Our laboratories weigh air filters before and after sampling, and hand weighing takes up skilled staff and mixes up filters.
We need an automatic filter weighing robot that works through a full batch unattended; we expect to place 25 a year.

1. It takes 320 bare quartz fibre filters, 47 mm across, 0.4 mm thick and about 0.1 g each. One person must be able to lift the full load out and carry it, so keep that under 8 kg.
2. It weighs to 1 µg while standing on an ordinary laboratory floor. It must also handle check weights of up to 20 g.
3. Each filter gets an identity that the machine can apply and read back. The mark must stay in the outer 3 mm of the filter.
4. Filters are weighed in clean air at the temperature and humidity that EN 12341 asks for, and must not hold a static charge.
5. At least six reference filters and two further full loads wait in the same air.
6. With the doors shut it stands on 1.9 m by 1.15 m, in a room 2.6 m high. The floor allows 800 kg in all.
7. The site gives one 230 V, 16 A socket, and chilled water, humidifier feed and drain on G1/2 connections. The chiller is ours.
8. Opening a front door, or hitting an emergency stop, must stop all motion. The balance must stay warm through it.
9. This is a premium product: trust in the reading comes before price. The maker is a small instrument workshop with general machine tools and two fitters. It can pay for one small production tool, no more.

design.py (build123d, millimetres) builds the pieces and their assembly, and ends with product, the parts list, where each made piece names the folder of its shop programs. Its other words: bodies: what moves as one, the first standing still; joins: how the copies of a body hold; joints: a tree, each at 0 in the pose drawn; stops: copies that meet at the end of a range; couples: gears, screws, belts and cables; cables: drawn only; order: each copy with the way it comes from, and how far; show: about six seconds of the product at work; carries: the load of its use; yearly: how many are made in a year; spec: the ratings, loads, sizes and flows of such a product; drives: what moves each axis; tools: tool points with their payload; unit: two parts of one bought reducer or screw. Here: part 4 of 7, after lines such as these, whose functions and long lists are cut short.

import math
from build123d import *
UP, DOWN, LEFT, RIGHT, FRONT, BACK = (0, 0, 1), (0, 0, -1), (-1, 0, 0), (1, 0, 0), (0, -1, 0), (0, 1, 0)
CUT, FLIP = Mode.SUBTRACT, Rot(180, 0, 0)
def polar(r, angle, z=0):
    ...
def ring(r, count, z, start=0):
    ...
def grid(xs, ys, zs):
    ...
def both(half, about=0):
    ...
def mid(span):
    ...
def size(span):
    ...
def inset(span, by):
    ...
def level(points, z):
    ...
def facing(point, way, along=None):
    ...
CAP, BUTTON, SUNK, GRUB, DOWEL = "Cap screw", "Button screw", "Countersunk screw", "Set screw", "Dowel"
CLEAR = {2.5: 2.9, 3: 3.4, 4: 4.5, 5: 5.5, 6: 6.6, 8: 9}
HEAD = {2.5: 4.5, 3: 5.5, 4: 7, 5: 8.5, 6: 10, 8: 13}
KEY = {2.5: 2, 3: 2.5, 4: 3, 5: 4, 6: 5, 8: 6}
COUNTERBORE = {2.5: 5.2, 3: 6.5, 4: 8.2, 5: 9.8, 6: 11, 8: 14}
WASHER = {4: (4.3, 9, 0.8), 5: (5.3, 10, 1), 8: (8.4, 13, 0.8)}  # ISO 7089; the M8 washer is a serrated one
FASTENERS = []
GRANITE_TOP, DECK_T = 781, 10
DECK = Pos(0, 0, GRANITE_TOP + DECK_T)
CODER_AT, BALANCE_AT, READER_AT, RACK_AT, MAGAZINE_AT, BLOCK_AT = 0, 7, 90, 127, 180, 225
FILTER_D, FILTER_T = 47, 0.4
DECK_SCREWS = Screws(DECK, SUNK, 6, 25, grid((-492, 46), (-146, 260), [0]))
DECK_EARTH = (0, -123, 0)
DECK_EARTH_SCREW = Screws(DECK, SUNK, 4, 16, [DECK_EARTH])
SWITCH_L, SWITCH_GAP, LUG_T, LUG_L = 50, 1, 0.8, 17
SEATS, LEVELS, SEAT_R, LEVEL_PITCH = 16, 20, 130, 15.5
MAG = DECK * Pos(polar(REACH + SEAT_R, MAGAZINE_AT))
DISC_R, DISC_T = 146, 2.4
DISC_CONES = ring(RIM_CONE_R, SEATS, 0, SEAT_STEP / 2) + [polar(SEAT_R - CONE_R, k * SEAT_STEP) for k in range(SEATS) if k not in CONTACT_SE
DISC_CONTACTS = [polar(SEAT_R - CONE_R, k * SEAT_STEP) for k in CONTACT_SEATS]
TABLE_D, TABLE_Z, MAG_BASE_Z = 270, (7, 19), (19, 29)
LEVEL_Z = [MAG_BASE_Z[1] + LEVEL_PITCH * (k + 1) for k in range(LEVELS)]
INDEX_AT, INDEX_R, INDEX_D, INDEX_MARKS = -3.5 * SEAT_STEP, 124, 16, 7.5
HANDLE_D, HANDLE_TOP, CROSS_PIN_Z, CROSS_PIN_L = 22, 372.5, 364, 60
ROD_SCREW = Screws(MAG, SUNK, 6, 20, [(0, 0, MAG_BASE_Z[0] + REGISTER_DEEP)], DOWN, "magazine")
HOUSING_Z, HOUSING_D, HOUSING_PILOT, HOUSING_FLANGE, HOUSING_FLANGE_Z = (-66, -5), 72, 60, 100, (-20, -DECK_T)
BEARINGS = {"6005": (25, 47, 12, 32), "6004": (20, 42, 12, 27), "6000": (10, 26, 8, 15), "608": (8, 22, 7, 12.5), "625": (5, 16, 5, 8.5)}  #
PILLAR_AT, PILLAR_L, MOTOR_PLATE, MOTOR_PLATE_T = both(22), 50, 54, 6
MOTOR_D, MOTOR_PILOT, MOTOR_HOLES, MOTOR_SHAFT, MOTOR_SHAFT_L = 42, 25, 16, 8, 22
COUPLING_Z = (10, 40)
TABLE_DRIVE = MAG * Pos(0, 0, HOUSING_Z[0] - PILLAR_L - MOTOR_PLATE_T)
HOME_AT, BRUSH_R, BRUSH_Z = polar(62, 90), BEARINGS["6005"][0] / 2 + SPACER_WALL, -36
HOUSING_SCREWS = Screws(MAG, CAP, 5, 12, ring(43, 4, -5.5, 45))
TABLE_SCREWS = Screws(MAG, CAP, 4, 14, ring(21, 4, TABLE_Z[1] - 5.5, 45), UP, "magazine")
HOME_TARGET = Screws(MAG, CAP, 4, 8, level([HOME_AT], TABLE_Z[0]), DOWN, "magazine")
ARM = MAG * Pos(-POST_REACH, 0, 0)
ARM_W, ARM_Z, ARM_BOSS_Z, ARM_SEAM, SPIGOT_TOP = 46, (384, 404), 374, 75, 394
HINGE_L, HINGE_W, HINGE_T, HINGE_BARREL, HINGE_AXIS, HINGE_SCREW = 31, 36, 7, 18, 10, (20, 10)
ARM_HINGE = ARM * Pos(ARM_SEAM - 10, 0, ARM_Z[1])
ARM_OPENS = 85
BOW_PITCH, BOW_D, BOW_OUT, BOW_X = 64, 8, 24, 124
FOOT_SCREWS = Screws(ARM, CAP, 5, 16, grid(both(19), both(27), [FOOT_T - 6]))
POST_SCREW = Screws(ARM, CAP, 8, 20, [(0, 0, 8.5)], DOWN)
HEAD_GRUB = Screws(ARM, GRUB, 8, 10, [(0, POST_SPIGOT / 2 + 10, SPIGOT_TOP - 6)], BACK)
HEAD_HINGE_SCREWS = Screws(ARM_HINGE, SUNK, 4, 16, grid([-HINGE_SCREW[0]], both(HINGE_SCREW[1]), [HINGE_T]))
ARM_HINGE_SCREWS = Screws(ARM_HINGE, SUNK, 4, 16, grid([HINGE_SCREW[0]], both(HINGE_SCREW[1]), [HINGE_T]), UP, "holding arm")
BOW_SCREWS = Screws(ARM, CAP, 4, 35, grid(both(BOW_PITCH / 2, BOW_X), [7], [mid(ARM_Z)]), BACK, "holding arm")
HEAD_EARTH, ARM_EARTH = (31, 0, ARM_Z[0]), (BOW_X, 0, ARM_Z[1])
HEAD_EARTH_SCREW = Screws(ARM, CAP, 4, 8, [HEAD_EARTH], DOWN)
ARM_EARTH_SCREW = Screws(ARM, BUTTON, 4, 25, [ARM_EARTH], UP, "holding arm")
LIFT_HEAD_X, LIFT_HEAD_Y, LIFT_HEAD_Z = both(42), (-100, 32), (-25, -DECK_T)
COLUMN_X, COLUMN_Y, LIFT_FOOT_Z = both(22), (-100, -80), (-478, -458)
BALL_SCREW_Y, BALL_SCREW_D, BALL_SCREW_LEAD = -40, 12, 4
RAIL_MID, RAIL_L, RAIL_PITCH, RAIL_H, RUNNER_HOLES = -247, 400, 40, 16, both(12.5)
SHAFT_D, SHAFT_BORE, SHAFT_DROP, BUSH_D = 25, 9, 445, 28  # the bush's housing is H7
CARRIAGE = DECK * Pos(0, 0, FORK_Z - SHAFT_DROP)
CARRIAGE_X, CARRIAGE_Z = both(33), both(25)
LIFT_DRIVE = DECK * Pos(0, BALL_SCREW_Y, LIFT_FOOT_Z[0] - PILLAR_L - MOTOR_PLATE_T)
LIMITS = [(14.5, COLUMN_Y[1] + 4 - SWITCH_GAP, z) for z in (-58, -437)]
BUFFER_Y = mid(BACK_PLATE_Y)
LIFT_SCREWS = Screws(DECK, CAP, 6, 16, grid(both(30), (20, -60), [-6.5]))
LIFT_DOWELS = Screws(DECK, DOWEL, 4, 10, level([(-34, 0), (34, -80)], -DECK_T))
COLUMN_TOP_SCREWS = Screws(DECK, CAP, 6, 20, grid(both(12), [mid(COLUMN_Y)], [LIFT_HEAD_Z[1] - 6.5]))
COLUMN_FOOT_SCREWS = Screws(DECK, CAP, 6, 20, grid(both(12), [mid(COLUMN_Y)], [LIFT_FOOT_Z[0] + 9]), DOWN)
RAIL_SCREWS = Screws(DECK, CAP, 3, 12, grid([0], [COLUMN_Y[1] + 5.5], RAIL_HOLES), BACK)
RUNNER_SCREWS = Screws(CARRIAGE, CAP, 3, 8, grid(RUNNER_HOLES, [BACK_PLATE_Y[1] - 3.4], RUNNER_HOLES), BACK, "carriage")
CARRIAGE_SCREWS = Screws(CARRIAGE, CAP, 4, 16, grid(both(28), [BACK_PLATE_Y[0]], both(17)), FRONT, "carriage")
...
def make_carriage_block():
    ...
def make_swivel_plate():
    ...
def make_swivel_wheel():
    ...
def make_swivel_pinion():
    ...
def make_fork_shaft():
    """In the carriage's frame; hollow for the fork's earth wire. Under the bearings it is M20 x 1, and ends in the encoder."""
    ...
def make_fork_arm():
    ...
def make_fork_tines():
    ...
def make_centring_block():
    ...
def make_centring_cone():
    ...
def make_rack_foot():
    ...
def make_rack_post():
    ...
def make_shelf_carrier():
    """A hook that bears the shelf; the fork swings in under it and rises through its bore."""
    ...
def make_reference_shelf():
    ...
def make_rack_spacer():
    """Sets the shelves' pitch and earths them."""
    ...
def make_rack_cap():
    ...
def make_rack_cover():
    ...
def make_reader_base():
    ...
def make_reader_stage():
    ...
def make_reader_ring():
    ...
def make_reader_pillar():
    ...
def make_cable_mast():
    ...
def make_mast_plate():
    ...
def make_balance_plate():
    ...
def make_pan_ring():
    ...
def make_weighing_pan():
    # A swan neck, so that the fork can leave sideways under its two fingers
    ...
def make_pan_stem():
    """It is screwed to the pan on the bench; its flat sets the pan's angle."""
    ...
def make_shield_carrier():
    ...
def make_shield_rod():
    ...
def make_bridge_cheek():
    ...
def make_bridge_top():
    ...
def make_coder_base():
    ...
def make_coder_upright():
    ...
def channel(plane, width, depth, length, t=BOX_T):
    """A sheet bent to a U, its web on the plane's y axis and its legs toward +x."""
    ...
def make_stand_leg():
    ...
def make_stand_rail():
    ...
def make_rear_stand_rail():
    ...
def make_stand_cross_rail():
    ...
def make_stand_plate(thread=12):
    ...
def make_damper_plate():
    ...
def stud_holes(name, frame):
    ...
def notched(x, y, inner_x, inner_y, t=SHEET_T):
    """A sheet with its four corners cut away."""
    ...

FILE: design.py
def bearer(span, through, into=()):
    with BuildPart() as bar:
        channel(Plane.XY, size(span), BEARER_FOOT, BEARER_H, BEARER_T)
        passage(*through)
        tapped(*into, frame=through[0].frame)
    return bar.part


def make_edge_bearer():
    return bearer(BEARER_SPANS[0], EDGE_BEARER_SCREWS, CROSS_BEARER_SCREWS)


def make_cross_bearer():
    return bearer(BEARER_SPANS[1], CROSS_BEARER_SCREWS[:2])


def chamber_wall():
    notched(inset(CLEAR_Y, -PANEL_IN), (GRANITE_TOP - 18, CEILING_Z - SHEET_T), inset(CLEAR_Y, 0.5), inset(TIERS[1], 0.2))


def make_right_wall():
    with BuildPart() as wall:
        chamber_wall()
        hole(GROMMET_HOLE, WALL_PORTS, UP, SHEET_T)
        stud_holes("Right wall", WALLS[1])
    return wall.part


def make_slotted_wall():
    with BuildPart() as wall:
        chamber_wall()
        with BuildSketch():
            with Locations(*[(SLOT_MID + SLOT_PITCH[0] * (k - (SLOTS - 1 - row % 2) / 2), SLOT_TOP - row * SLOT_PITCH[1])
                             for row in range(SLOT_ROWS) for k in range(SLOTS - row % 2)]):
                SlotOverall(SLOT_L, SLOT_W)
        extrude(amount=SHEET_T, mode=CUT)
        passage(STIFFENER_SCREWS, STIFFENER_MID_SCREW, frame=WALLS[0])
    return wall.part


def make_stiffener():
    with BuildPart() as bar:
        block(both(STIFFENER_W / 2), inset(STIFFENER_Z, -8), (-10, 0))
        tapped(STIFFENER_SCREWS, STIFFENER_MID_SCREW, frame=STIFFENERS[1], more=2)
    return bar.part


def make_left_liner(k=0):
    with BuildPart() as liner:
        block(both(size(LINER_X[k]) / 2), both(size(LINER_Z) / 2), (0, SHEET_T))
        passage(LINER_SCREWS[k], frame=LINERS[k])
    return liner.part


def make_right_liner():
    return make_left_liner(1)


def make_electrics_plate():
    with BuildPart() as plate:
        block(both(size(PLATE_X) / 2), PLATE_Z, (0, PLATE_T), 5)
        passage(PLATE_SCREWS)
        tapped(*DIN_SCREWS, SUCTION_SCREWS, PLATE_TRAY_SCREWS, *BREAKER_CLIP_SCREWS, EARTH_SCREWS["Plate"], frame=ELECTRICS)
    return plate.part


# ================================================================ bought parts
def turned(*corners):
    with BuildPart() as part:
        spin(corners)
    return part.part


def stepped(*steps):
    """A round part from (diameter, from, to) steps."""
    with BuildPart() as part:
        for d, low, high in steps:
            boss(d, [(0, 0, low)], UP, high - low)
    return part.part


def sleeve(bore, outside, low, high, edge=0.3):
    return turned(*tube_profile(bore, outside, (low, high), edge))


def make_screw(kind, d, length):
    r, tip = d / 2, 0.12 * d
    head, top, deep = {CAP: ([(r, 0), (HEAD[d] / 2, 0), (HEAD[d] / 2, 0.9 * d), (HEAD[d] / 2 - 0.09 * d, d)], d, 0.55 * d),
                       BUTTON: ([(r, 0), (0.95 * d, 0), (0.95 * d, 0.08 * d), (0.86 * d, 0.22 * d), (0.39 * d, 0.55 * d)], 0.55 * d, 0.3 * d),
                       SUNK: ([(r, -0.62 * d), (1.12 * d, 0)], 0, 0.44 * d), GRUB: ([(r, 0)], 0, 0.55 * d)}[kind]
    with BuildPart() as screw:
        spin([(0, -length), (r - tip, -length), (r, tip - length), *head, (0, top)])
        with BuildSketch(Plane.XY.offset(top)):
            RegularPolygon({CAP: KEY[d], GRUB: d / 2}.get(kind, round(1.25 * d) / 2) / 2, 6, major_radius=False)
        extrude(amount=-deep, mode=CUT)
    return screw.part


def make_nut(d, flats, height):
    with BuildPart() as nut:
        hexagon(flats, (0, height))
        hole(d, [(0, 0, 0)], UP, height)
    return nut.part


def make_inner_ring(name):
    bore, _, width, race = BEARINGS[name]
    return turned((bore / 2, 0), (race / 2, 0), (race / 2, width), (bore / 2, width))


def make_outer_ring(name):
    _, outside, width, race = BEARINGS[name]
    return sleeve(race + 0.2, outside, 0, width)


def make_dowel(d, length):
    return turned((0, 0), (0.4 * d, 0), (d / 2, 0.1 * d), (d / 2, length - 0.1 * d), (0.4 * d, length), (0, length))


def make_standoff(d, flats, length, male=0):
    """Tapped from z = 0; at the other end it is tapped too, or has a stud."""
    with BuildPart() as standoff:
        hexagon(flats, (0, length))
        hole(d, [(0, 0, 0)], UP, min(length - 0.8 * bool(male), 3 * d + 1))
        boss(d, [(0, 0, length)], UP, male) if male else hole(d, [(0, 0, length)], DOWN, 3 * d + 1)
    return standoff.part


def make_motor(d, pilot, shaft, screws, steps):
    """Its face is at z = 0; behind it follow gearhead, motor, brake and encoder, each (diameter, length)."""
    with BuildPart() as motor:
        boss(pilot, [(0, 0, 0)], UP, 2)
        z = 0
        for across, length in steps:
            boss(across, [(0, 0, z)], DOWN, length)
            z -= length
        block((0, d / 2 + 4), both(8), (z + 2, z + 12), 1)  # keyed socket
        hole(shaft + 0.1, [(0, 0, 2)], DOWN, 14.1)
        tapped(screws)
    return motor.part


def make_motor_shaft(d, length, inside=12):
    with BuildPart() as shaft:
        spin([(0, -inside), (d / 2, -inside), (d / 2, length - 0.4), (d / 2 - 0.4, length), (0, length)])
        block((d / 2 - 0.5, d), both(d), (6, length), mode=CUT)
    return shaft.part


def make_stepper(screws, shaft):
    with BuildPart() as motor:
        for z in ((0, STEPPER_CAP), inset((0, STEPPER_L), STEPPER_CAP + 0.4), (STEPPER_L - STEPPER_CAP, STEPPER_L)):  # end caps and stack, with their seams
            block(both(STEPPER_W / 2), both(STEPPER_W / 2), z, 2)
        block(both(STEPPER_W / 2 - 0.4), both(STEPPER_W / 2 - 0.4), (0, STEPPER_L), 2)
        boss(22, [(0, 0, STEPPER_L)], UP, 2)
        block(both(8), (0, STEPPER_W / 2 + 5), (6, 13))  # keyed socket
        hole(shaft + 0.1, [(0, 0, STEPPER_L + 2)], DOWN, 14.1)
        tapped(screws)
    return motor.part


def make_lead_screw():
    return stepped((6, STEPPER_L - 12, BRIDGE_Z[0] - SHIELD_ROD_Z))


def make_lead_nut():
    with BuildPart() as nut:
        block(both(13.5), both(6), (0, 5), 3)
        boss(10, [(0, 0, -10)], UP, 10 + BRIDGE_Z[0] - STEPPER_L - 2 - SHIELD_Z[1])
        hole(6.1, [(0, 0, -10)], UP, 30)
        tapped(SHIELD_NUT_SCREWS)
    return nut.part


def make_ball_screw():
    low, high = LIFT_FOOT_Z[1], LIFT_HEAD_Z[0]
    return stepped((MOTOR_SHAFT, low - 51, low - 36), (10, low - 36, low), (BALL_SCREW_D, low, high), (8, high, high + 10))


def make_ball_nut():
    with BuildPart() as nut:
        boss(40, [(0, BALL_SCREW_Y, CARRIAGE_Z[0])], DOWN, 10)
        block(both(20), both(15, BALL_SCREW_Y), (CARRIAGE_Z[0] - 10, CARRIAGE_Z[0]), mode=Mode.INTERSECT)
        boss(24, [(0, BALL_SCREW_Y, CARRIAGE_Z[0])], UP, 30)
        hole(BALL_SCREW_D + 0.1, [(0, BALL_SCREW_Y, CARRIAGE_Z[0] - 10)], UP, 40)
        hole(CLEAR[4], BALL_NUT_HOLES, UP, 10)
    return nut.part


def make_rail():
    y = COLUMN_Y[1]
    with BuildPart() as rail:
        block(both(7.5), (y, y + 10), both(RAIL_L / 2, RAIL_MID))
        for x in ((-7.5, -6.5), (6.5, 7.5)):
            block(x, (y + 6, y + 8), both(RAIL_L / 2, RAIL_MID), mode=CUT)
        passage(RAIL_SCREWS)
    return rail.part


def make_runner():
    y, z = COLUMN_Y[1], both(29.4)
    with BuildPart() as runner:
        block(both(16), (y + 4, y + RAIL_H), z)
        block(both(6.55), (y, y + 10.05), z, mode=CUT)
        for span in ((y, y + 6.05), (y + 7.95, y + 10.05)):
            block(both(7.55), span, z, mode=CUT)
        tapped(RUNNER_SCREWS)
    return runner.part


def make_wheel_key():
    with BuildPart() as key:
        with BuildSketch():
            SlotOverall(KEY_L, KEY_W)
        extrude(amount=size(KEY_X))
        chamfer(key.faces().sort_by(Axis.Z)[0].edges() + key.faces().sort_by(Axis.Z)[-1].edges(), 0.3)
    return key.part


def make_encoder():
    ear = (ENCODER_Z[1] - ENCODER_EAR, ENCODER_Z[1])
    with BuildPart() as encoder:
        boss(ENCODER_D, [(0, 0, ENCODER_Z[0])], UP, size(ENCODER_Z))
        block(inset(ENCODER_LEGS, -4), both(4), ear, 3)
        boss(7, grid(ENCODER_LEGS, [0], [ear[1]]), UP, CARRIAGE_Z[0] - ear[1])
        block((0, ENCODER_D / 2 + 2), both(5), (ENCODER_Z[0], ENCODER_Z[0] + 6))  # keyed socket
        hole(ENCODER_BORE + 6.1, [(0, 0, ENCODER_Z[0])], UP, size(ENCODER_Z))
        passage(ENCODER_SCREWS, room=0)
    return encoder.part


def make_encoder_hub():
    r, collar = ENCODER_BORE / 2, ENCODER_Z[0] - 0.2
    return turned((r, SHAFT_END), (r + 5, SHAFT_END), (r + 5, collar), (r + 3, collar), (r + 3, ENCODER_Z[1]), (r, ENCODER_Z[1]))


def make_inductive_switch():
    """Its face is at z = 0."""
    return stepped((7, -1, 0), (8, 2 - SWITCH_L, -1), (6, -SWITCH_L, 2 - SWITCH_L))


def make_door_switch(z=DOOR_SWITCH_Z):
    """It hangs under z = 0 and looks toward -y."""
    with BuildPart() as switch:
        block(both(20), both(DOOR_SWITCH_DEEP / 2), z, 2)
        passage(DOOR_SWITCH_SCREWS[0])
    return switch.part


def make_switch_spacer():
    return make_door_switch((DOOR_SWITCH_Z[1], 0))


def make_door_actuator():
    with BuildPart() as actuator:
        block(both(12), (0, ACTUATOR_T), both(size(CATCH_Z) / 2))
        passage(ACTUATOR_SCREWS[0])
    return actuator.part


def make_p_clip(d=P_CLIP_D, axis=P_CLIP_AXIS):
    """The cables run along y."""
    with BuildPart() as clip:
        boss(2 * axis, [(0, -5, axis)], BACK, 10)
        block((0, P_CLIP_LEG + 5), both(5), (0, P_CLIP_T))
        hole(d, [(0, -5, axis)], BACK, 10)
        passage(P_CLIP_SCREWS[0])
    return clip.part


def make_tray(x, screws, width=TRAY_W, tee=0, flange=0, mouth=None):
    """tee: its walls are cut back so far at both ends; flange: its +y wall is so much higher; mouth: an opening in that wall."""
    wall = (width / 2 - TRAY_T, width / 2)
    with BuildPart() as tray:
        block(x, both(width / 2), (0, TRAY_T))
        block(inset(x, tee), (-wall[1], -wall[0]), (0, TRAY_H))
        block(inset(x, tee), wall, (0, TRAY_H + flange))
        if mouth:
            block(mouth, wall, (TRAY_T, TRAY_H), mode=CUT)
        passage(screws)
    return tray.part


def make_trunking_lid(x, width):
    with BuildPart() as lid:
        block(x, both(width / 2 + 1.5), (TRAY_H - 5, TRAY_H + 1.5))
        block(x, both(width / 2), (0, TRAY_H), mode=CUT)
    return lid.part


def hinge_leaf(side):
    block(sorted((side * HINGE_BARREL / 2, side * HINGE_L)), both(HINGE_W / 2), (0, HINGE_T), 3)


def make_hinge_base(opens, rise=0):
    """The fixed leaf: two knuckles, the pin, and between them the stop."""
    r, gap = HINGE_BARREL / 2, HINGE_W / 4
    with BuildPart() as leaf:
        hinge_leaf(-1)
        if rise:
            block((-HINGE_L, -1), both(HINGE_W / 2), (-rise, 0), 3)
        with BuildSketch(Plane.XZ.offset(-gap)):
            with Locations((0, HINGE_AXIS)):
                Circle(r + 5)
                Circle(r + 0.3, mode=CUT)
            with Locations(Pos(0, HINGE_AXIS) * Rot(0, 0, opens) * Pos(0, HINGE_T - HINGE_AXIS)):
                Rectangle(60, 30, align=(Align.CENTER, Align.MAX), mode=CUT)
            with Locations((0, HINGE_T - 1)):
                Rectangle(60, 30, align=(Align.CENTER, Align.MAX), mode=CUT)
        extrude(amount=2 * gap)
        for y in ((-HINGE_W / 2, -gap), (gap, HINGE_W / 2)):
            boss(HINGE_BARREL, [(0, y[0], HINGE_AXIS)], BACK, size(y))
            block((-r - 4, -2), y, (0, HINGE_T))
        boss(6, [(0, -gap, HINGE_AXIS)], BACK, 2 * gap)
        seats = grid([-HINGE_SCREW[0]], both(HINGE_SCREW[1]), [HINGE_T])
        hole(CLEAR[4], seats, DOWN, HINGE_T + rise)
        passage(HEAD_HINGE_SCREWS)
    return leaf.part


def make_hinge_leaf():
    y = both(HINGE_W / 4 - 0.1)
    with BuildPart() as leaf:
        block((HINGE_BARREL / 2 + 0.5, HINGE_L), both(HINGE_W / 2), (0, HINGE_T), 3)
        block((2, HINGE_BARREL), y, (0, HINGE_T))
        boss(HINGE_BARREL, [(0, y[0], HINGE_AXIS)], BACK, size(y))
        hole(6.05, [(0, y[0], HINGE_AXIS)], BACK, size(y))
        passage(ARM_HINGE_SCREWS)
    return leaf.part


def make_bow_handle():
    """Its feet stand on z = 0, along x."""
    half, bend = BOW_PITCH / 2, 14
    with BuildPart() as bow:
        with BuildLine(Plane.XZ):
            FilletPolyline((-half, 0), (-half, BOW_OUT), (half, BOW_OUT), (half, 0), radius=bend)
        with BuildSketch():
            with Locations((-half, 0)):
                Circle(BOW_D / 2)
        sweep()
        hole(4, grid(both(half), [0], [0]), UP, 8)
    return bow.part


def make_ring_terminal(d=3, t=TERMINAL_T):
    with BuildPart() as terminal:
        block((-d - 4, d), both(d), (0, t), d - 0.5)
        boss(4, [(-d - 2, 0, 2)], LEFT, 7 + d)
        hole(d + 0.2, [(0, 0, 0)], UP, t)
    return terminal.part


def camera_body(z, less=0):
    block(inset(CAMERA_X, less), both(CAMERA_W / 2 - less), z, 26 - less)


def make_camera_sleeve():
    with BuildPart() as tube:
        camera_body(inset(CAMERA_Z, CAMERA_CAP))
        block(inset(CAMERA_X, 2), both(CAMERA_W / 2 - 2), CAMERA_Z, 24, CUT)
    return tube.part


def make_camera():
    low, high = CAMERA_Z
    with BuildPart() as camera:
        camera_body(CAMERA_Z, 2)
        camera_body((low, low + CAMERA_CAP))
        camera_body((high - CAMERA_CAP, high))
        hole(44, [(0, 0, low)], UP, 3)  # window with its ring light
        boss(16, [(CAMERA_PLUG, 0, high)], UP, 12)
        with BuildSketch(Plane.XY.offset(high)):  # the socket's nut
            with Locations((CAMERA_PLUG, 0)):
                RegularPolygon(13.5, 6, major_radius=False)
        extrude(amount=3)
        tapped(CAMERA_SCREWS)
    return camera.part


def make_camera_plug():
    with BuildPart() as plug:
        spin([(8, 3), (13, 3), (13, 24), (10, 26), (8, 26), (8, 40), (9, 42), (9, 52), (5, 56), (4, 62), (0, 62), (0, 12), (8, 12)])
        hole(4, ring(13.8, 12, 6), UP, 20)  # ribs of the coupling ring
        hexagon(18.5, (42, 48))
    return plug.part


def make_weighing_cell():
    with BuildPart() as cell:
        block(CELL_X, CELL_Y, CELL_Z, 3)
        for x, y, _ in CELL_FEET:
            block(both(13, x + math.copysign(5, -x)), both(9, y), (0, 8), 3)
        boss(STEM_COLLAR, [(0, 0, CELL_Z[1])], UP, LOAD_PIN_Z - CELL_Z[1])
        with BuildSketch(Plane((0, 0, LOAD_PIN_Z), x_dir=polar(1, BALANCE_AT), z_dir=UP)):
            Circle(STEM_D / 2)
            with Locations((STEM_FLAT, 0)):
                Rectangle(STEM_D, STEM_D, align=(Align.MIN, Align.CENTER), mode=CUT)
        extrude(amount=-STEM_L - 0.5, mode=CUT)
        block((CELL_X[1], CELL_X[1] + 6), both(16), (24, 38))  # socket
        passage(CELL_SCREWS, room=0)
        tapped(PAN_RING_SCREWS)
    return cell.part


def make_bell():
    r, low = BELL_D / 2, PAN_RING_Z[1] + SHIELD_STROKE
    top = low + BELL_H
    return turned((r - BELL_WALL, low), (r, low), (r, top - 2), (r - 2, top), (0, top), (0, top - BELL_WALL), (r - BELL_WALL, top - BELL_WALL))


def make_ioniser():
    with BuildPart() as ioniser:
        block(both(45), both(25), (0, 4), 5)
        block(both(20), both(8), (4, 80))
        for d, y, length in ((112, -38, 37.5), (108, -0.5, 1), (112, 0.5, 37.5)):
            boss(d, [(0, y, 122)], BACK, length)
        hole(84, [(0, 38, 122)], FRONT, 6)
        passage(IONISER_SCREWS, room=0)
    return ioniser.part


def make_solenoid(width, length, plunger, screws):
    """It hangs from z = 0."""
    with BuildPart() as coil:
        block(both(width / 2), both(width / 2), (-length, 0), 2)
        block(both(width / 2), both(width / 2), both(0.2, -length / 2), mode=CUT)  # the seam of its case
        block(both(width / 2 - 0.4), both(width / 2 - 0.4), (-length, 0), 2)
        block((-width / 2 - 10, 0), both(9), (4 - length, 26 - length), 2)  # keyed socket
        hole(plunger + 0.1, [(0, 0, 0)], DOWN, SOLENOID_BORE)
        hole(5.1, [(0, 0, 0)], DOWN, length)
        tapped(screws)
    return coil.part


def make_plunger(d, stroke, low, top, length):
    """It meets its pole after the stroke; a collar under the frame stops its return."""
    return stepped((5, low, 20), (d, stroke - SOLENOID_BORE, top), (8, -length - 1, -length))


def make_die_button():
    (low, high), r = DIE_Z, DIE_BUTTON_D / 2
    return turned((DIE_RELIEF_D / 2, low), (r - 0.2, low), (r, low + 1), (r, high), (PUNCH_D / 2, high), (PUNCH_D / 2, high - DIE_LAND), (DIE_RELIEF_D / 2, high - DIE_LAND))


def make_guide_screw():
    """Its shoulder keeps the crosshead from turning."""
    r, top = GUIDE_PIN_D / 2, GUIDE_SCREW_L + 5
    with BuildPart() as screw:
        spin([(0, -GUIDE_SCREW_THREAD), (2, -GUIDE_SCREW_THREAD), (2, 0), (r, 0), (r, GUIDE_SCREW_L), (4.5, GUIDE_SCREW_L), (4.5, top - 0.5), (4, top), (0, top)])
        with BuildSketch(Plane.XY.offset(top)):
            RegularPolygon(KEY[3] / 2, 6, major_radius=False)
        extrude(amount=-2.5, mode=CUT)
    return screw.part


def make_pump():
    with BuildPart() as pump:
        block((-8, 14), both(18), (0, 8), 2)
        block((-8, 8), both(10), (8, 40), 2)
        block((-8, 9), both(11), (40, 50), 2)
        boss(6, [(8, -4, 13)], RIGHT, 8)
        tapped(PUMP_SCREWS)
    return pump.part


def ball_joint():
    """It hangs from z = 0."""
    boss(5, [(0, 0, 0)], UP, NOZZLE_STUD)
    hexagon(8, (-5, 0))
    with Locations(NOZZLE_BALL):
        Sphere(5)


def make_nozzle():
    """Its tube passes beside the punch block and blows through the throat, straight at the punch."""
    mouth = Vector(DIE_X[1] + 2, PUNCH_Y, DIE_Z[1] + THROAT / 2) - NOZZLES[1]
    with BuildPart() as nozzle:
        ball_joint()
        with BuildLine() as centre:
            FilletPolyline(NOZZLE_BALL, (0, mouth.Y, mouth.Z), mouth, radius=5)
        path = centre.wire()
        for d, mode in ((3, Mode.ADD), (1.8, CUT)):
            with BuildSketch(Plane(path @ 0, z_dir=path % 0)) as section:
                Circle(d / 2)
            sweep(section.sketch, path, mode=mode)
        hole(2.5, [(0, 0, NOZZLE_STUD)], DOWN, NOZZLE_STUD - NOZZLE_BALL[2] + 1)
    return nozzle.part


def make_filter_sensor():
    """It looks at the filter's rim, between the guard and the punch block."""
    aim = Vector(SENSED_SPOT) - NOZZLES[0] - NOZZLE_BALL
    with BuildPart() as sensor:
        ball_joint()
        for d, length in ((6, 13), (3, 16)):
            boss(d, [NOZZLE_BALL], aim, length)
        with BuildSketch(Plane(NOZZLE_BALL, z_dir=aim).offset(6)):  # knurled clamp nut
            Polygon(*[polar(4 - 0.4 * (k % 2), 11.25 * k) for k in range(32)], align=None)
        extrude(amount=6)
    return sensor.part

def make_saddle():
    with BuildPart() as saddle:
        block((0, SADDLE_T), (-3.5, 6), both(9), 1)
        hole(2.2, level([SADDLE_EYE], -9), UP, 18)
        passage(SADDLE_SCREWS, frame=CODER * Pos(SADDLES[0]))
    return saddle.part


def make_hose_elbow():
    with BuildPart() as elbow:
        boss(5, [(0, 0, 0)], DOWN, 5)
        hexagon(8, (0, 11))
        boss(7.5, [(0, 0, 7)], RIGHT, 12)
        hole(2.5, [(0, 0, -5)], UP, 12)
        hole(2.5, [(0, 0, 7)], RIGHT, 12)
    return elbow.part


def make_socket():
    with BuildPart() as socket:
        block((0, 10), both(5), (-12, 26), 1)
        passage(SOCKET_SCREW, room=0)
    return socket.part


def make_cradle():
    with BuildPart() as cradle:
        block((0, CRADLE_X), both(6), (-27, 8))
        block((SOCKET_LEAD[0], CRADLE_X), both(6), (8, 22))
        block((0, SOCKET_LEAD[0]), both(5), (-12, 8), mode=CUT)
        hole(4, [SOCKET_LEAD], RIGHT, CRADLE_X)
        passage(SOCKET_SCREW, room=0)
    return cradle.part


def push_in_leg(way):
    boss(TUBE_D + 4, [(0, 0, 0)], way, ELBOW_LEG)
    boss(TUBE_D + 7, [Vector(way) * (ELBOW_LEG - TUBE_IN)], way, TUBE_IN - 3.5)
    boss(TUBE_D + 7, [Vector(way) * (ELBOW_LEG - 1.5)], way, 1.5)  # release ring


def push_in_bore(way):
    hole(TUBE_D, [Vector(way) * ELBOW_LEG], -Vector(way), TUBE_IN)
    hole(TUBE_D - 4, [(0, 0, 0)], way, ELBOW_LEG)


def make_banjo():
    """Its leg points down from the origin, its stud toward +y."""
    face = SUPPORT_Y[0] - TUBE_Y
    with BuildPart() as banjo:
        boss(20, [(0, face, 0)], FRONT, face + 12)
        boss(18, [(0, -12, 0)], FRONT, 3)
        with BuildSketch(Plane.XZ.offset(15)):
            RegularPolygon(3, 6, major_radius=False)
        extrude(amount=-5, mode=CUT)
        boss(BANJO_THREAD, [(0, face, 0)], BACK, 9)
        push_in_leg(DOWN)
        push_in_bore(DOWN)
        hole(TUBE_D - 4, [(0, -4, 0)], BACK, face + 13)
    return banjo.part


def make_elbow(stem=0):
    """One leg along +x; along +z a second leg, or a stem that plugs into another fitting."""
    with BuildPart() as elbow:
        Sphere(TUBE_D / 2 + 2.5)
        push_in_leg(RIGHT)
        boss(9, [(12.5, -4, 12.5)], BACK, 8)  # fixing eye
        hole(4.2, [(12.5, -4, 12.5)], BACK, 8)
        if stem:
            boss(TUBE_D + 5, [(0, 0, 0)], UP, stem - TUBE_IN - 4)
            boss(TUBE_D, [(0, 0, 0)], UP, stem)
            hole(TUBE_D - 4, [(0, 0, -4)], UP, stem + 4)
        else:
            push_in_leg(UP)
            push_in_bore(UP)
        push_in_bore(RIGHT)
    return elbow.part


def make_tube_clip():
    axis = TUBE_Z - CODER_BASE_Z[1]
    with BuildPart() as clip:
        block(both(8), both(12), (0, axis + 4))
        hole(TUBE_D, [(0, -12, axis)], BACK, 24)
        block(both(4), both(12), (4, axis + 4), mode=CUT)
        passage(CLIP_SCREW)
    return clip.part


def make_grommet(across=GROMMET_HOLE, bore=GROMMET_HOLE - 4):
    r, t = across / 2, BOX_T
    return turned((bore / 2, -2), (r, -2), (r + 1.5, -0.5), (r + 1.5, 0), (r, 0), (r, t), (r + 1.5, t), (r + 1.5, t + 0.5), (r, t + 2), (bore / 2, t + 2))


def make_cable_bush():
    r, length = GROMMET_HOLE / 2, size(SIDE_PLATE_X)
    return turned((r - 1, -length), (r - 0.4, -length), (r + 0.2, 1 - length), (r + 0.2, 0), (r + 1.5, 0), (r + 1.5, 1), (r - 0.4, 1), (r - 1, 0.4))


def make_hole_plug():
    r, catch = COUNTERBORE[8] / 2 - 0.05, -BAR_WALL - 0.05
    return turned((0, 0), (r - 0.7, 0), (r - 0.7, -6), (r - 0.3, -6), (r + 0.4, catch - 0.5), (r + 0.4, catch), (r, catch), (r, 0), (8, 0), (8, 0.8), (0, 0.8))


def make_granite():
    z = (GRANITE_TOP - GRANITE_T, GRANITE_TOP)
    with BuildPart() as slab:
        block(GRANITE_X, GRANITE_Y, z)
        chamfer(slab.edges().group_by(Axis.Z)[-1], 2)
        hole(GRANITE_BORE, [(MAG.position.X, MAG.position.Y, z[0])], UP, GRANITE_T)
        hole(DUCT_D, [(*GRANITE_DUCT, z[0])], UP, GRANITE_T)
        hole(DAMPER_THREAD + 2, grid(LEG_X, LEG_Y, [z[0]]), UP, DAMPER_STUD + 3, 1)
        for window in GRANITE_WINDOWS:
            block(*window, z, 15, CUT)
        tapped(*GRANITE_INSERTS, frame=FLOOR)
    return slab.part


def make_duct_plug():
    with BuildPart() as plug:
        boss(DUCT_D + 3, [(0, 0, 0)], DOWN, 30)
        hole(TUBE_D, [(0, 0, 0)], DOWN, 30)
        hole(5, DUCT_LANES.values(), DOWN, 30)
    return plug.part


def make_foam_frame(x, y, z, width, *through):
    """Self-adhesive strip, laid round inside x and y."""
    with BuildPart() as frame:
        block(x, y, z)
        block(inset(x, width), inset(y, width), z, mode=CUT)
        passage(*through)
    return frame.part


def make_door_seal(opening):
    return make_foam_frame(both(opening / 2), both(size(TIERS[1]) / 2), DOOR_SEAL_Z, DOOR_SEAL_W)


def make_unit_gasket(k):
    x, y = [both(side / 2 + UNIT_GASKET_W) for side in AIR_OPENINGS[k]]
    return make_foam_frame(x, y, (-UNIT_GAP, UNIT_GASKET_T - UNIT_GAP), UNIT_GASKET_W, CEILING_SCREWS[k])


def make_meeting_seal():
    """It is stuck behind the right door's edge, at x = 0; the left door shuts on its lip."""
    z = both(size(TIERS[1]) / 2 - DOOR_SEAL_W)
    with BuildPart() as seal:
        block((-18, MEETING_GAP + 12), (0, MEETING_SEAL_T), z)
        block((MEETING_GAP + 6, MEETING_GAP + 12), (-0.8, MEETING_SEAL_T), z, 0.5)
    return seal.part


def make_catch():
    """It stands on z = 0, and its poles look toward -y over the seal."""
    with BuildPart() as catch:
        block(both(CATCH_W), both(10), (0, CATCH_EAR), 3)
        block(both(CATCH_W / 2), both(10), (0, CATCH_Z[1]))
        block(both(CATCH_W / 2), (STRIKE_T - CATCH_BACK, 0), CATCH_Z)
        with BuildSketch():
            with Locations(*[(seat.position.X, 0) for seat in CATCH_SCREWS[0].seen_from(None)]):
                SlotCenterToCenter(CATCH_SLOT, CLEAR[4], 90)
        extrude(amount=CATCH_EAR, mode=CUT)
    return catch.part


def make_strike():
    with BuildPart() as strike:
        block(both(CATCH_W), (0, STRIKE_T), both(size(CATCH_Z) / 2))
        passage(STRIKE_SCREWS[0])
    return strike.part


def make_latch_rose():
    with BuildPart() as rose:
        block(both(15), both(33), (0, ROSE_T), 12)
        hole(LATCH_SPINDLE + 0.1, [(0, 0, 0)], UP, ROSE_T)
        passage(ROSE_SCREWS)
    return rose.part


def make_latch_lever():
    with BuildPart() as lever:
        with BuildLine(Plane.XZ):
            FilletPolyline((0, ROSE_T), (0, LEVER_OUT), (-LEVER_L, LEVER_OUT), radius=LEVER_D)
        with BuildSketch(Plane.XY.offset(ROSE_T)):
            Circle(LEVER_D / 2)
        sweep()
        boss(LATCH_SPINDLE, [(0, 0, TONGUE_Z[1])], UP, ROSE_T - TONGUE_Z[1])
        block(both(LATCH_SQUARE / 2), both(LATCH_SQUARE / 2), (TONGUE_Z[0] + 0.3, TONGUE_Z[1]))
        tapped(TONGUE_SCREW)
    return lever.part


def make_latch_tongue():
    with BuildPart() as tongue:
        block(both(9), (-TONGUE_L, 9), TONGUE_Z, 6)
        block(both(LATCH_SQUARE / 2 + 0.05), both(LATCH_SQUARE / 2 + 0.05), TONGUE_Z, mode=CUT)
    return tongue.part


def make_levelling_foot():
    return turned((0, 0), (40, 0), (40, 6), (14, 20), (10, 30), (6, 30), (6, 70), (0, 70))


def make_glass(width):
    with BuildPart() as pane:
        block(*glazing(width, GASKET_T), both(GLASS_T / 2))
    return pane.part


def glazing(width, less=0):
    return [both(side / 2 - STILE_W + GLASS_GROOVE - less) for side in (width, DOOR_H)]


def make_gasket(width):
    with BuildPart() as gasket:
        block(*glazing(width, -GASKET_SQUEEZE), both(GLASS_T / 2 + GASKET_T + GASKET_SQUEEZE))
        block(*glazing(width, GASKET_T), both(GLASS_T / 2), mode=CUT)
        block(*glazing(width, GLASS_GROOVE), both(GLASS_T), mode=CUT)
    return gasket.part


def make_stop_collar():
    return turned((M22_HOLE / 2, 0), (29, 0), (26, 18), (24, 18), (24, STOP_COLLAR_T), (M22_HOLE / 2, STOP_COLLAR_T))


def make_stop_button():
    return turned((0, -45), (11, -45), (11, 0), (20, 0), (20, 10), (14, 12), (14, 20), (20, 22), (20, 30), (14, 34), (0, 35))


def make_main_switch():
    with BuildPart() as switch:
        block(both(32), both(32), (0, 3), 4)
        boss(40, [(0, 0, 0)], DOWN, 50)
        boss(44, [(0, 0, 3)], UP, 12)
        block(both(5), both(24), (15, 32), 3)
        passage(SWITCH_SCREWS)
    return switch.part


def make_gland():
    with BuildPart() as gland:
        boss(20, [(0, 0, 0)], DOWN, 9)
        hexagon(25, (0, 16))
        spin([(0, 16), (11.5, 16), (11, 22), (7, 27), (0, 27)])
        hole(9, [(0, 0, -9)], UP, 36)
    return gland.part


def make_lock():
    with BuildPart() as lock:
        block(both(17), both(60), (0, 12), 6)
        block(both(10), (-35, 20), (5, 12), 3, CUT)
        boss(18, [(0, 36, 12)], UP, 3)
        tapped(LOCK_SCREWS[0])
    return lock.part


def make_cam_lock():
    with BuildPart() as lock:
        boss(CAM_LOCK_D, [(0, 0, 0)], DOWN, CAM_LOCK_L)
        block(both(CAM_LOCK_D), both(CAM_LOCK_FLATS / 2), (-CAM_LOCK_L, 0), mode=Mode.INTERSECT)
        spin([(0, 0), (11.5, 0), (11.5, 2), (10.5, 3), (0, 3)])
        block(both(1.1), both(4), (-4, 3), mode=CUT)  # keyway
    return lock.part


def make_lock_cam():
    """It is cranked forward, and bears behind the panel."""
    back, tip = -CAM_LOCK_L - 2, -2 * SHEET_T
    with BuildPart() as cam:
        for x, z in (((-8, 18), (back, -CAM_LOCK_L)), ((16, 18), (back, tip)), ((16, CAM_L), (tip - 2, tip))):
            block(x, both(8), z)
    return cam.part


def make_toothed_washer():
    with BuildPart() as washer:
        with BuildSketch():
            Circle(4)
            Circle(WASHER[4][0] / 2, mode=CUT)
            with PolarLocations(4, 8):
                Rectangle(2, 1, mode=CUT)
        extrude(amount=TOOTHED_T)
    return washer.part


def make_lock_washer():
    with BuildPart() as washer:
        boss(7.6, [(0, 0, 0)], UP, LOCK_WASHER_T)
        hole(4.6, [(0, 0, 0)], UP, LOCK_WASHER_T)
        with Locations(Location((3.8, 0, LOCK_WASHER_T / 2), (30, 0, 0))):  # the slanting split
            Box(3.8, 0.28, 4 * LOCK_WASHER_T, mode=CUT)
    return washer.part


def make_water_pipe():
    with BuildPart() as pipe:
        boss(PIPE_THREAD, [(0, 0, 0)], UP, PIPE_L)
        boss(PIPE_D, [(0, 0, PIPE_IN + 4)], UP, PIPE_L - 2 * (PIPE_IN + 4))
        hole(PIPE_BORE, [(0, 0, 0)], UP, PIPE_L)
    return pipe.part


def make_hose_union():
    with BuildPart() as union:
        hexagon(27, (0, UNION_L))
        for z, way in ((0, UP), (UNION_L, DOWN)):
            hole(PIPE_THREAD, [(0, 0, z)], way, PIPE_IN + 3)
        hole(PIPE_BORE, [(0, 0, 0)], UP, UNION_L)
    return union.part


def make_data_socket():
    with BuildPart() as socket:
        spin([(0, -30), (11, -30), (11, 0), (14.5, 0), (14.5, 4), (0, 4)])
        for z in ((-10, 4), (-30, -16)):
            block(both(5.9), both(4), z, mode=CUT)  # IEC 60603-7
    return socket.part


def make_din_rail():
    """EN 60715, 35 x 7.5."""
    x = both(DIN_L / 2)
    with BuildPart() as rail:
        block(x, both(13.5), (0, 7.5))
        block(x, both(17.5), (6.5, 7.5))
        block(x, both(12.5), (1, 7.5), mode=CUT)
        passage(DIN_SCREWS[0])
    return rail.part


def make_module(name):
    w, h, deep = MODULES[name][2]
    x = both(w / 2)
    with BuildPart() as module:
        block(x, both(h / 2), (4.5, 0.7 * deep))
        block(x, both(22.5), (4.5, deep))
        block(x, both(15.5), (4.5, 7.5), mode=CUT)
        block(x, both(17.5), (6.5, 7.5), mode=CUT)
    return module.part


def make_suction_unit():
    with BuildPart() as unit:
        block(both(100), both(50), (0, 3), 5)
        block(both(75), both(50), (3, 110), 12)
        boss(TUBE_D, [(75, 0, 70)], RIGHT, 20)
        passage(SUCTION_SCREWS)
    return unit.part


def make_climate_unit(k):
    w, side = CLIMATE_W[k] / 2, (LEFT, RIGHT)[k]
    with BuildPart() as unit:
        block(both(w), both(CLIMATE_HALF), (0, CLIMATE_H[k]), 5)
        for y in both(CLIMATE_HALF + EAR_T / 2):
            block(both(w + 35), both(EAR_T / 2, y), (CLIMATE_EAR - 20, CLIMATE_EAR + 12))
        boss(AIR_DUCT_D, [(side[0] * w, *AIR_DUCT_AT)], side, AIR_SPIGOT)
        hole(AIR_DUCT_D - 4, [(side[0] * w, *AIR_DUCT_AT)], side, AIR_SPIGOT)
        if k:
            hole(PIPE_THREAD, WATER_PORTS, FRONT, PIPE_IN + 3)
        for way, y, z in EARTH_TAGS[k]:
            boss(6, [(way[0] * w, y, z)], way, EARTH_TAG_L)
        passage(*CLIMATE_SCREWS[k], room=0)
        tapped(CEILING_SCREWS[k])
    return unit.part


def make_air_duct():
    r, length = AIR_DUCT_D / 2, size(AIR_DUCT_X)
    return turned((r, 0), (r + 3, 0), (r + 3, 15), (r + 2, 15), (r + 2, length - 15), (r + 3, length - 15), (r + 3, length), (r, length))


def make_shim():
    with BuildPart() as shim:
        block(both(15), both(SHIM_T / 2), both(15))
        block(both(CLEAR[6] / 2), both(SHIM_T), (-15, CLEAR[6] / 2), mode=CUT)
    return shim.part


def make_lamp():
    with BuildPart() as lamp:
        block(both(280), both(15), (-18, 0), 4)
        for x, y, _ in LAMP_EARS:
            block(both(10, x), (0, y + 10), (-LAMP_EAR_T, 0), 4)
        hole(CLEAR[4], LAMP_EARS, DOWN, LAMP_EAR_T)
    return lamp.part


def make_probe():
    with BuildPart() as probe:
        boss(44, [(0, 0, 0)], DOWN, 10)
        boss(12, [(0, 0, 0)], DOWN, 90)
        tapped(PROBE_SCREWS)
    return probe.part


# ================================================================ assembly
def copies(piece, *places):
    return [place * piece for place in places]


def screws(kind, d, length):
    piece = make_dowel(d, length) if kind == DOWEL else make_screw(kind, d, length)
    return copies(piece, *[place for s in FASTENERS if (s.kind, s.d, s.length) == (kind, d, length) for place in s.places])


def washers(d):
    bore, outside, t = WASHER[d]
    return copies(sleeve(bore, outside, 0, t, 0.05), *[seat for s in FASTENERS if s.d == d and s.washers for seat in s.seats])


def on(frame, points):
    return [frame * Pos(*point) for point in points]


def height(frame, *zs):
    return [frame * Pos(0, 0, z) for z in zs]


DRIVES = (TABLE_DRIVE, LIFT_DRIVE)
BALL_SCREW = DECK * Pos(0, BALL_SCREW_Y, 0)

BEARING_SEATS = {"6005": height(MAG, HOUSING_Z[0], HOUSING_Z[1] - 12), "6004": height(CARRIAGE, CARRIAGE_Z[0], CARRIAGE_Z[1] - 12),
                 "6000": height(BALL_SCREW, LIFT_FOOT_Z[0], LIFT_FOOT_Z[1] - 8), "608": height(BALL_SCREW, LIFT_HEAD_Z[0]) + height(MAG, ARM_BOSS_Z + 1),
                 "625": height(CODER, PAD_Z[1] - 5)}
LEVEL_FRAMES, SHELF_FRAMES = height(MAG, *LEVEL_Z), height(RACK, *SHELF_Z)
CONE_PLACES = [p for frame in LEVEL_FRAMES for p in on(frame, DISC_CONES)] + [p for frame in SHELF_FRAMES for p in on(frame * RACK_SEAT, SHELF_CONES)]
FILTER_PLACES = [p for frame in LEVEL_FRAMES for p in on(frame, ring(SEAT_R, SEATS, 0))] + [frame * RACK_SEAT for frame in SHELF_FRAMES[:REFERENCE_FILTERS]]
SWITCH_PLACES = [MAG * Pos(HOME_AT) * Pos(0, 0, TABLE_Z[0] - 4 - SWITCH_GAP), *[DECK * facing(point, BACK) for point in LIMITS],
                 PAN * facing((*SHIELD_HOME, SHIELD_Z[1] + SWITCH_GAP), DOWN), CODER * facing((7 + SWITCH_GAP, 0, HOME_Z), LEFT)]
SWITCH_NUTS = [MAG * facing((*HOME_AT[:2], -DECK_T), DOWN), *[DECK * facing((x, COLUMN_Y[0], z), FRONT) for x, _, z in LIMITS],
               PAN * facing((*SHIELD_HOME, BRIDGE_Z[0]), DOWN), CODER * facing((UPRIGHT_X[1], 0, HOME_Z), RIGHT)]
CAPPED = [LOW_MULLION_SCREWS, *JAMB_SCREWS, TOP_MULLION_SCREWS[0], *FRONT_RAIL_SCREWS, *REAR_MULLION_SCREWS, *REAR_RAIL_SCREWS, *SIDE_RAIL_SCREWS]
CLINCH_PLACES = [place * Pos(0, 0, -SHEET_T - (3 if s is SWITCH_SCREWS else SHEET_T)) * FLIP for s in CLINCHED.values() for place in s.places]
LEGS = grid(LEG_X, LEG_Y, [0])
STUD_NUTS = [seat * Pos(0, 0, grip) for _, seat, grip in STUDS]
FEET = on(FLOOR, LEGS) + POSTS
GLAZING = [door * Pos(w / 2, -DOOR_T / 2, 0) * Rot(90, 0, 0) for door, w in zip(DOORS, DOOR_WIDTHS)]
BOWS = [ARM * Pos(BOW_X, -ARM_W / 2, mid(ARM_Z)) * Rot(90, 0, 0), DOORS[2] * Pos(SIDE_BOW_X, -DOOR_T, 0) * Rot(90, 0, 0) * Rot(0, 0, 90)]
BOX_STACK = [[CODER * facing((x, y, z), LEFT) for y, z in BOX_POSTS] for x in (BOX_X[0], BOX_X[0] + BOX_T + BOX_STANDOFFS[1], BOX_X[1] - BOX_T)]
BANJO, ELBOWS = CODER * Pos(SUCTION_PORT[0], TUBE_Y, SUCTION_Z), on(CODER, grid((SUCTION_PORT[0], TUBE_X), [TUBE_Y], [TUBE_Z]))
TUBE_SEAT = ELBOW_LEG - TUBE_IN
HOLD_COIL_L, PUNCH_COIL_L = 45, 51


def over_bearing(name):
    return BEARING_SEATS[name][0] * Pos(0, 0, BEARINGS[name][2])


def modules(name):
    rail, xs, _ = MODULES[name]
    return copies(make_module(name), *on(DIN_RAILS[rail], grid(xs, [0], [0])))


if __name__ == "__main__":
    assembly = Compound(children=[
        *copies(make_stand_leg(), *on(Pos(0, 0, LEG_Z[0]), LEGS)),  # Stand leg
        *copies(make_stand_rail(), *STAND_RAILS[:2]),  # Stand rail
        *copies(make_rear_stand_rail(), *STAND_RAILS[2:]),  # Rear stand rail
        *copies(make_stand_cross_rail(), *[facing(p, BACK) for p in grid(LEG_X, [LEG_Y[0] + LEG_W / 2], STAND_RAIL_Z)]),  # Stand cross rail
        *copies(make_stand_plate(), *on(FLOOR, level(LEGS, LEG_Z[0] - LEG_PLATE_T))),  # Stand plate
        *copies(make_damper_plate(), *on(FLOOR, level(LEGS, LEG_Z[1]))),  # Damper plate
        *copies(make_levelling_foot(), *FEET),  # Levelling foot
        *copies(make_nut(12, 18, 6), *[foot * Pos(0, 0, LEG_Z[0] - LEG_PLATE_T - 6) for foot in FEET]),  # Foot nut
        *copies(stepped((DAMPER_D, 0, DAMPER_H), (DAMPER_THREAD, -DAMPER_STUD, DAMPER_H + DAMPER_STUD)), *on(Pos(0, 0, LEG_Z[1] + LEG_PLATE_T), LEGS)),  # Damper
        *copies(make_granite(), FLOOR),  # Granite
        *copies(make_duct_plug(), Pos(*GRANITE_DUCT, GRANITE_TOP)),  # Duct plug
        *copies(make_foam_frame(inset(WALL_X, SHEET_T / 2), CLEAR_Y, SLAB_SEAL_Z, SLAB_SEAL_W), FLOOR),  # Slab seal
        *copies(make_deck(), DECK),  # Deck
        *copies(make_table_housing(), MAG),  # Table housing
        *copies(make_table_spindle(), MAG),  # Table spindle
        *copies(sleeve(25, 38, -7, 0, 0.5), *height(MAG, HOUSING_Z[0])),  # Lock nut M25
        *copies(stepped((4, 0, 8), (6, 8, 30), (9, 30, 35)), MAG * facing((BRUSH_R, 0, BRUSH_Z), RIGHT)),  # Earth brush
        *copies(sleeve(MOTOR_SHAFT, 25, *COUPLING_Z, 0.5), *DRIVES),  # Coupling
        *copies(make_standoff(4, 7, PILLAR_L, 8), *[p for drive in DRIVES for p in on(drive, grid(PILLAR_AT, PILLAR_AT, [MOTOR_PLATE_T]))]),  # Motor pillar
        *copies(make_motor_plate(), *DRIVES),  # Motor plate
        *copies(make_motor(MOTOR_D, MOTOR_PILOT, MOTOR_SHAFT, MOTOR_SCREWS[0], [(MOTOR_D, 52), (40, 45), (MOTOR_D, 18)]), TABLE_DRIVE),  # Table motor
        *copies(make_motor_shaft(MOTOR_SHAFT, MOTOR_SHAFT_L), TABLE_DRIVE),  # Table motor shaft
        *copies(make_turntable(), MAG),  # Turntable
        *copies(make_index_cone(), MAG * Pos(polar(INDEX_R, INDEX_AT, TABLE_Z[1]))),  # Index cone
        *copies(make_magazine_base(), MAG),  # Magazine base
        *copies(make_magazine_rod(), MAG),  # Magazine rod
        *copies(make_magazine_disc(), *[frame * Pos(0, 0, -DISC_T) for frame in LEVEL_FRAMES]),  # Magazine disc
        *copies(make_locating_cone(), *CONE_PLACES),  # Locating cone
        *copies(make_contact(), *[p for frame in height(MAG, MAG_BASE_Z[1]) + LEVEL_FRAMES for p in on(frame, DISC_CONTACTS)]),  # Contact
        *copies(stepped((FILTER_D, 0, WEIGHT_T)), SHELF_FRAMES[REFERENCE_FILTERS] * RACK_SEAT),  # Check weight
        *copies(make_filter(), *FILTER_PLACES),  # Filter
        *copies(make_magazine_handle(), MAG),  # Magazine handle
        *copies(make_dowel(6, CROSS_PIN_L), MAG * facing((0, -CROSS_PIN_L / 2, CROSS_PIN_Z), BACK)),  # Cross pin
        *copies(make_post_foot(), ARM),  # Post foot
        *copies(make_arm_post(), ARM),  # Arm post
        *copies(make_post_head(), ARM),  # Post head
        *copies(make_holding_arm(), ARM),  # Holding arm
        *copies(make_hinge_base(ARM_OPENS), ARM_HINGE),  # Arm hinge
        *copies(make_hinge_leaf(), ARM_HINGE),  # Arm hinge leaf
        *copies(make_bow_handle(), *BOWS),  # Bow handle
        *copies(make_nut(4, 7, 3.2), DECK * Pos(DECK_EARTH) * Pos(0, 0, -DECK_T - 3.2), ARM * Pos(ARM_EARTH[0], 0, ARM_Z[0] - 3.2), *STUD_NUTS),  # Nut M4
        *copies(make_lift_head(), DECK),  # Lift head
        *copies(make_lift_column(), DECK),  # Lift column
        *copies(make_lift_foot(), DECK),  # Lift foot
        *copies(sleeve(SHAFT_D + 0.02, BUSH_D, *LIFT_HEAD_Z), DECK),  # Guide bush
        *copies(make_rail(), DECK),  # Lift rail
        *copies(make_runner(), CARRIAGE),  # Lift runner
        *copies(stepped((10, 0, 8), (4, -8, 0)), DECK * Pos(0, BUFFER_Y, LIFT_FOOT_Z[1]), DECK * Pos(0, BUFFER_Y, LIFT_HEAD_Z[0]) * FLIP),  # Buffer
        *copies(make_ball_screw(), BALL_SCREW),  # Ball screw
        *copies(make_ball_nut(), CARRIAGE),  # Ball nut
        *copies(turned((5, -8), (9, -8), (9, -1), (7.5, 0), (5, 0)), *height(BALL_SCREW, LIFT_FOOT_Z[0])),  # Lock nut M10
        *copies(make_motor(MOTOR_D, MOTOR_PILOT, MOTOR_SHAFT, MOTOR_SCREWS[1], [(MOTOR_D, 62), (40, 28), (MOTOR_D, 18)]), LIFT_DRIVE),  # Lift motor
        *copies(make_motor_shaft(MOTOR_SHAFT, MOTOR_SHAFT_L), LIFT_DRIVE),  # Lift motor shaft
        *copies(make_carriage_back(), CARRIAGE),  # Carriage back
        *copies(make_carriage_block(), CARRIAGE),  # Carriage block
        *copies(make_swivel_plate(), CARRIAGE),  # Swivel plate
        *copies(make_motor(32, SWIVEL_PILOT, SWIVEL_SHAFT, SWIVEL_MOTOR_SCREWS, [(32, 36), (30, 42), (32, 16)]), SWIVEL_MOTOR),  # Swivel motor
        *copies(make_motor_shaft(SWIVEL_SHAFT, 25), SWIVEL_MOTOR),  # Swivel motor shaft
        *copies(make_swivel_pinion(), PINION),  # Swivel pinion
        *copies(make_swivel_wheel(), WHEEL),  # Swivel wheel
        *copies(make_fork_shaft(), CARRIAGE),  # Fork shaft
        *copies(make_wheel_key(), CARRIAGE * Location(KEY_SEAT)),  # Wheel key
        *copies(make_encoder(), CARRIAGE),  # Swivel encoder
        *copies(make_encoder_hub(), CARRIAGE),  # Swivel encoder hub
        *copies(turned((10, -6), (16, -6), (16, -1), (13.5, 0), (10, 0)), *height(CARRIAGE, CARRIAGE_Z[0])),  # Lock nut M20
        *copies(make_fork_arm(), FORK),  # Fork arm
        *copies(make_fork_tines(), FORK),  # Fork tines
        *copies(make_ring_terminal(), FORK * Pos(FORK_EARTH), SHIELD_LUG, BRIDGE_LUG),  # Ring terminal
        *copies(make_inductive_switch(), *SWITCH_PLACES),  # Inductive switch
        *copies(make_nut(8, 13, 4), *SWITCH_NUTS),  # Switch nut
        *copies(make_p_clip(), *P_CLIPS, *BREAKER_CLIPS, *SWITCH_CLIPS, *WALL_CLIPS),  # P-clip
        *copies(make_p_clip(SMALL_CLIP_D, SMALL_CLIP_AXIS), *STOP_CLIPS, *LINTEL_CLIPS),  # Small P-clip
        *copies(make_centring_block(), BLOCK),  # Centring block
        *copies(make_centring_cone(), *on(BLOCK, BLOCK_SPIKES), *on(READER, READER_SPIKES)),  # Centring cone
        *copies(make_rack_foot(), RACK_FOOT),  # Rack foot
        *copies(make_rack_post(), RACK),  # Rack post
        *copies(make_shelf_carrier(), *height(RACK, *CARRIER_Z)),  # Shelf carrier
        *copies(make_reference_shelf(), *[frame * Pos(0, 0, -DISC_T) for frame in SHELF_FRAMES]),  # Reference shelf
        *copies(make_rack_spacer(), *SHELF_FRAMES),  # Rack spacer
        *copies(stepped((4, -KEY_ROD_L, 0)), RACK * Pos(*KEY_ROD, CAP_Z[0] + 5.5)),  # Key rod
        *copies(make_rack_cap(), RACK),  # Rack cap
        *copies(make_rack_cover(), RACK),  # Rack cover
        *copies(make_reader_base(), READER),  # Reader base
        *copies(make_standoff(4, 7, STAGE_Z[0] - READER_BASE_T), *on(READER, level(STAGE_FEET, READER_BASE_T))),  # Stage standoff
        *copies(make_reader_stage(), READER),  # Reader stage
        *copies(sleeve(3.2, 6, STAGE_Z[1], READER_RING_Z[0], 0.2), *on(READER, RING_FEET)),  # Ring spacer
        *copies(make_reader_ring(), READER),  # Reader ring
        *copies(make_reader_pillar(), *on(READER, grid([0], READER_PILLAR_Y, [0]))),  # Reader pillar
        *copies(make_camera(), READER),  # Camera
        *copies(make_camera_sleeve(), READER),  # Camera sleeve
        *copies(make_camera_plug(), READER * Pos(CAMERA_PLUG, 0, CAMERA_Z[1])),  # Camera plug
        *copies(make_cable_mast(), READER),  # Cable mast
        *copies(make_mast_plate(), READER),  # Mast plate
        *copies(make_balance_plate(), PAN),  # Balance plate
        *copies(make_weighing_cell(), PAN),  # Weighing cell
        *copies(make_pan_ring(), PAN),  # Pan ring
        *copies(make_weighing_pan(), PAN_SEAT),  # Weighing pan
        *copies(make_pan_stem(), PAN_SEAT),  # Pan stem
        *copies(make_ioniser(), IONISER),  # Ioniser
        *copies(make_bridge_cheek(), *CHEEKS),  # Bridge cheek
        *copies(make_bridge_top(), DECK),  # Bridge top
        *copies(make_stepper(SHIELD_MOTOR_SCREWS, 6), SHIELD_MOTOR),  # Shield motor
        *copies(make_lead_screw(), SHIELD_MOTOR),  # Shield screw
        *copies(make_lead_nut(), SHIELD_NUT),  # Shield nut
        *copies(make_shield_rod(), PAN * Pos(*SHIELD_ROD, 0), CODER * Pos(*TAB_ROD, CODER_BASE_Z[1] + BRIDGE_Z[0]) * FLIP),  # Shield rod
        *copies(make_shield_carrier(), PAN),  # Shield carrier
        *copies(sleeve(8.02, 15, 0, BALL_BUSH_L), PAN * Pos(*SHIELD_ROD, SHIELD_Z[0]), CODER * Pos(*TAB_ROD, TAB_Z[1] - BALL_BUSH_L)),  # Ball bush
        *copies(make_bell(), PAN),  # Glass bell
        *copies(make_coder_base(), CODER),  # Coder base
        *copies(make_coder_upright(), CODER),  # Coder upright
        *copies(make_stepper(STEPPER_SCREWS, STEPPER_SHAFT), STEPPER),  # Coder motor
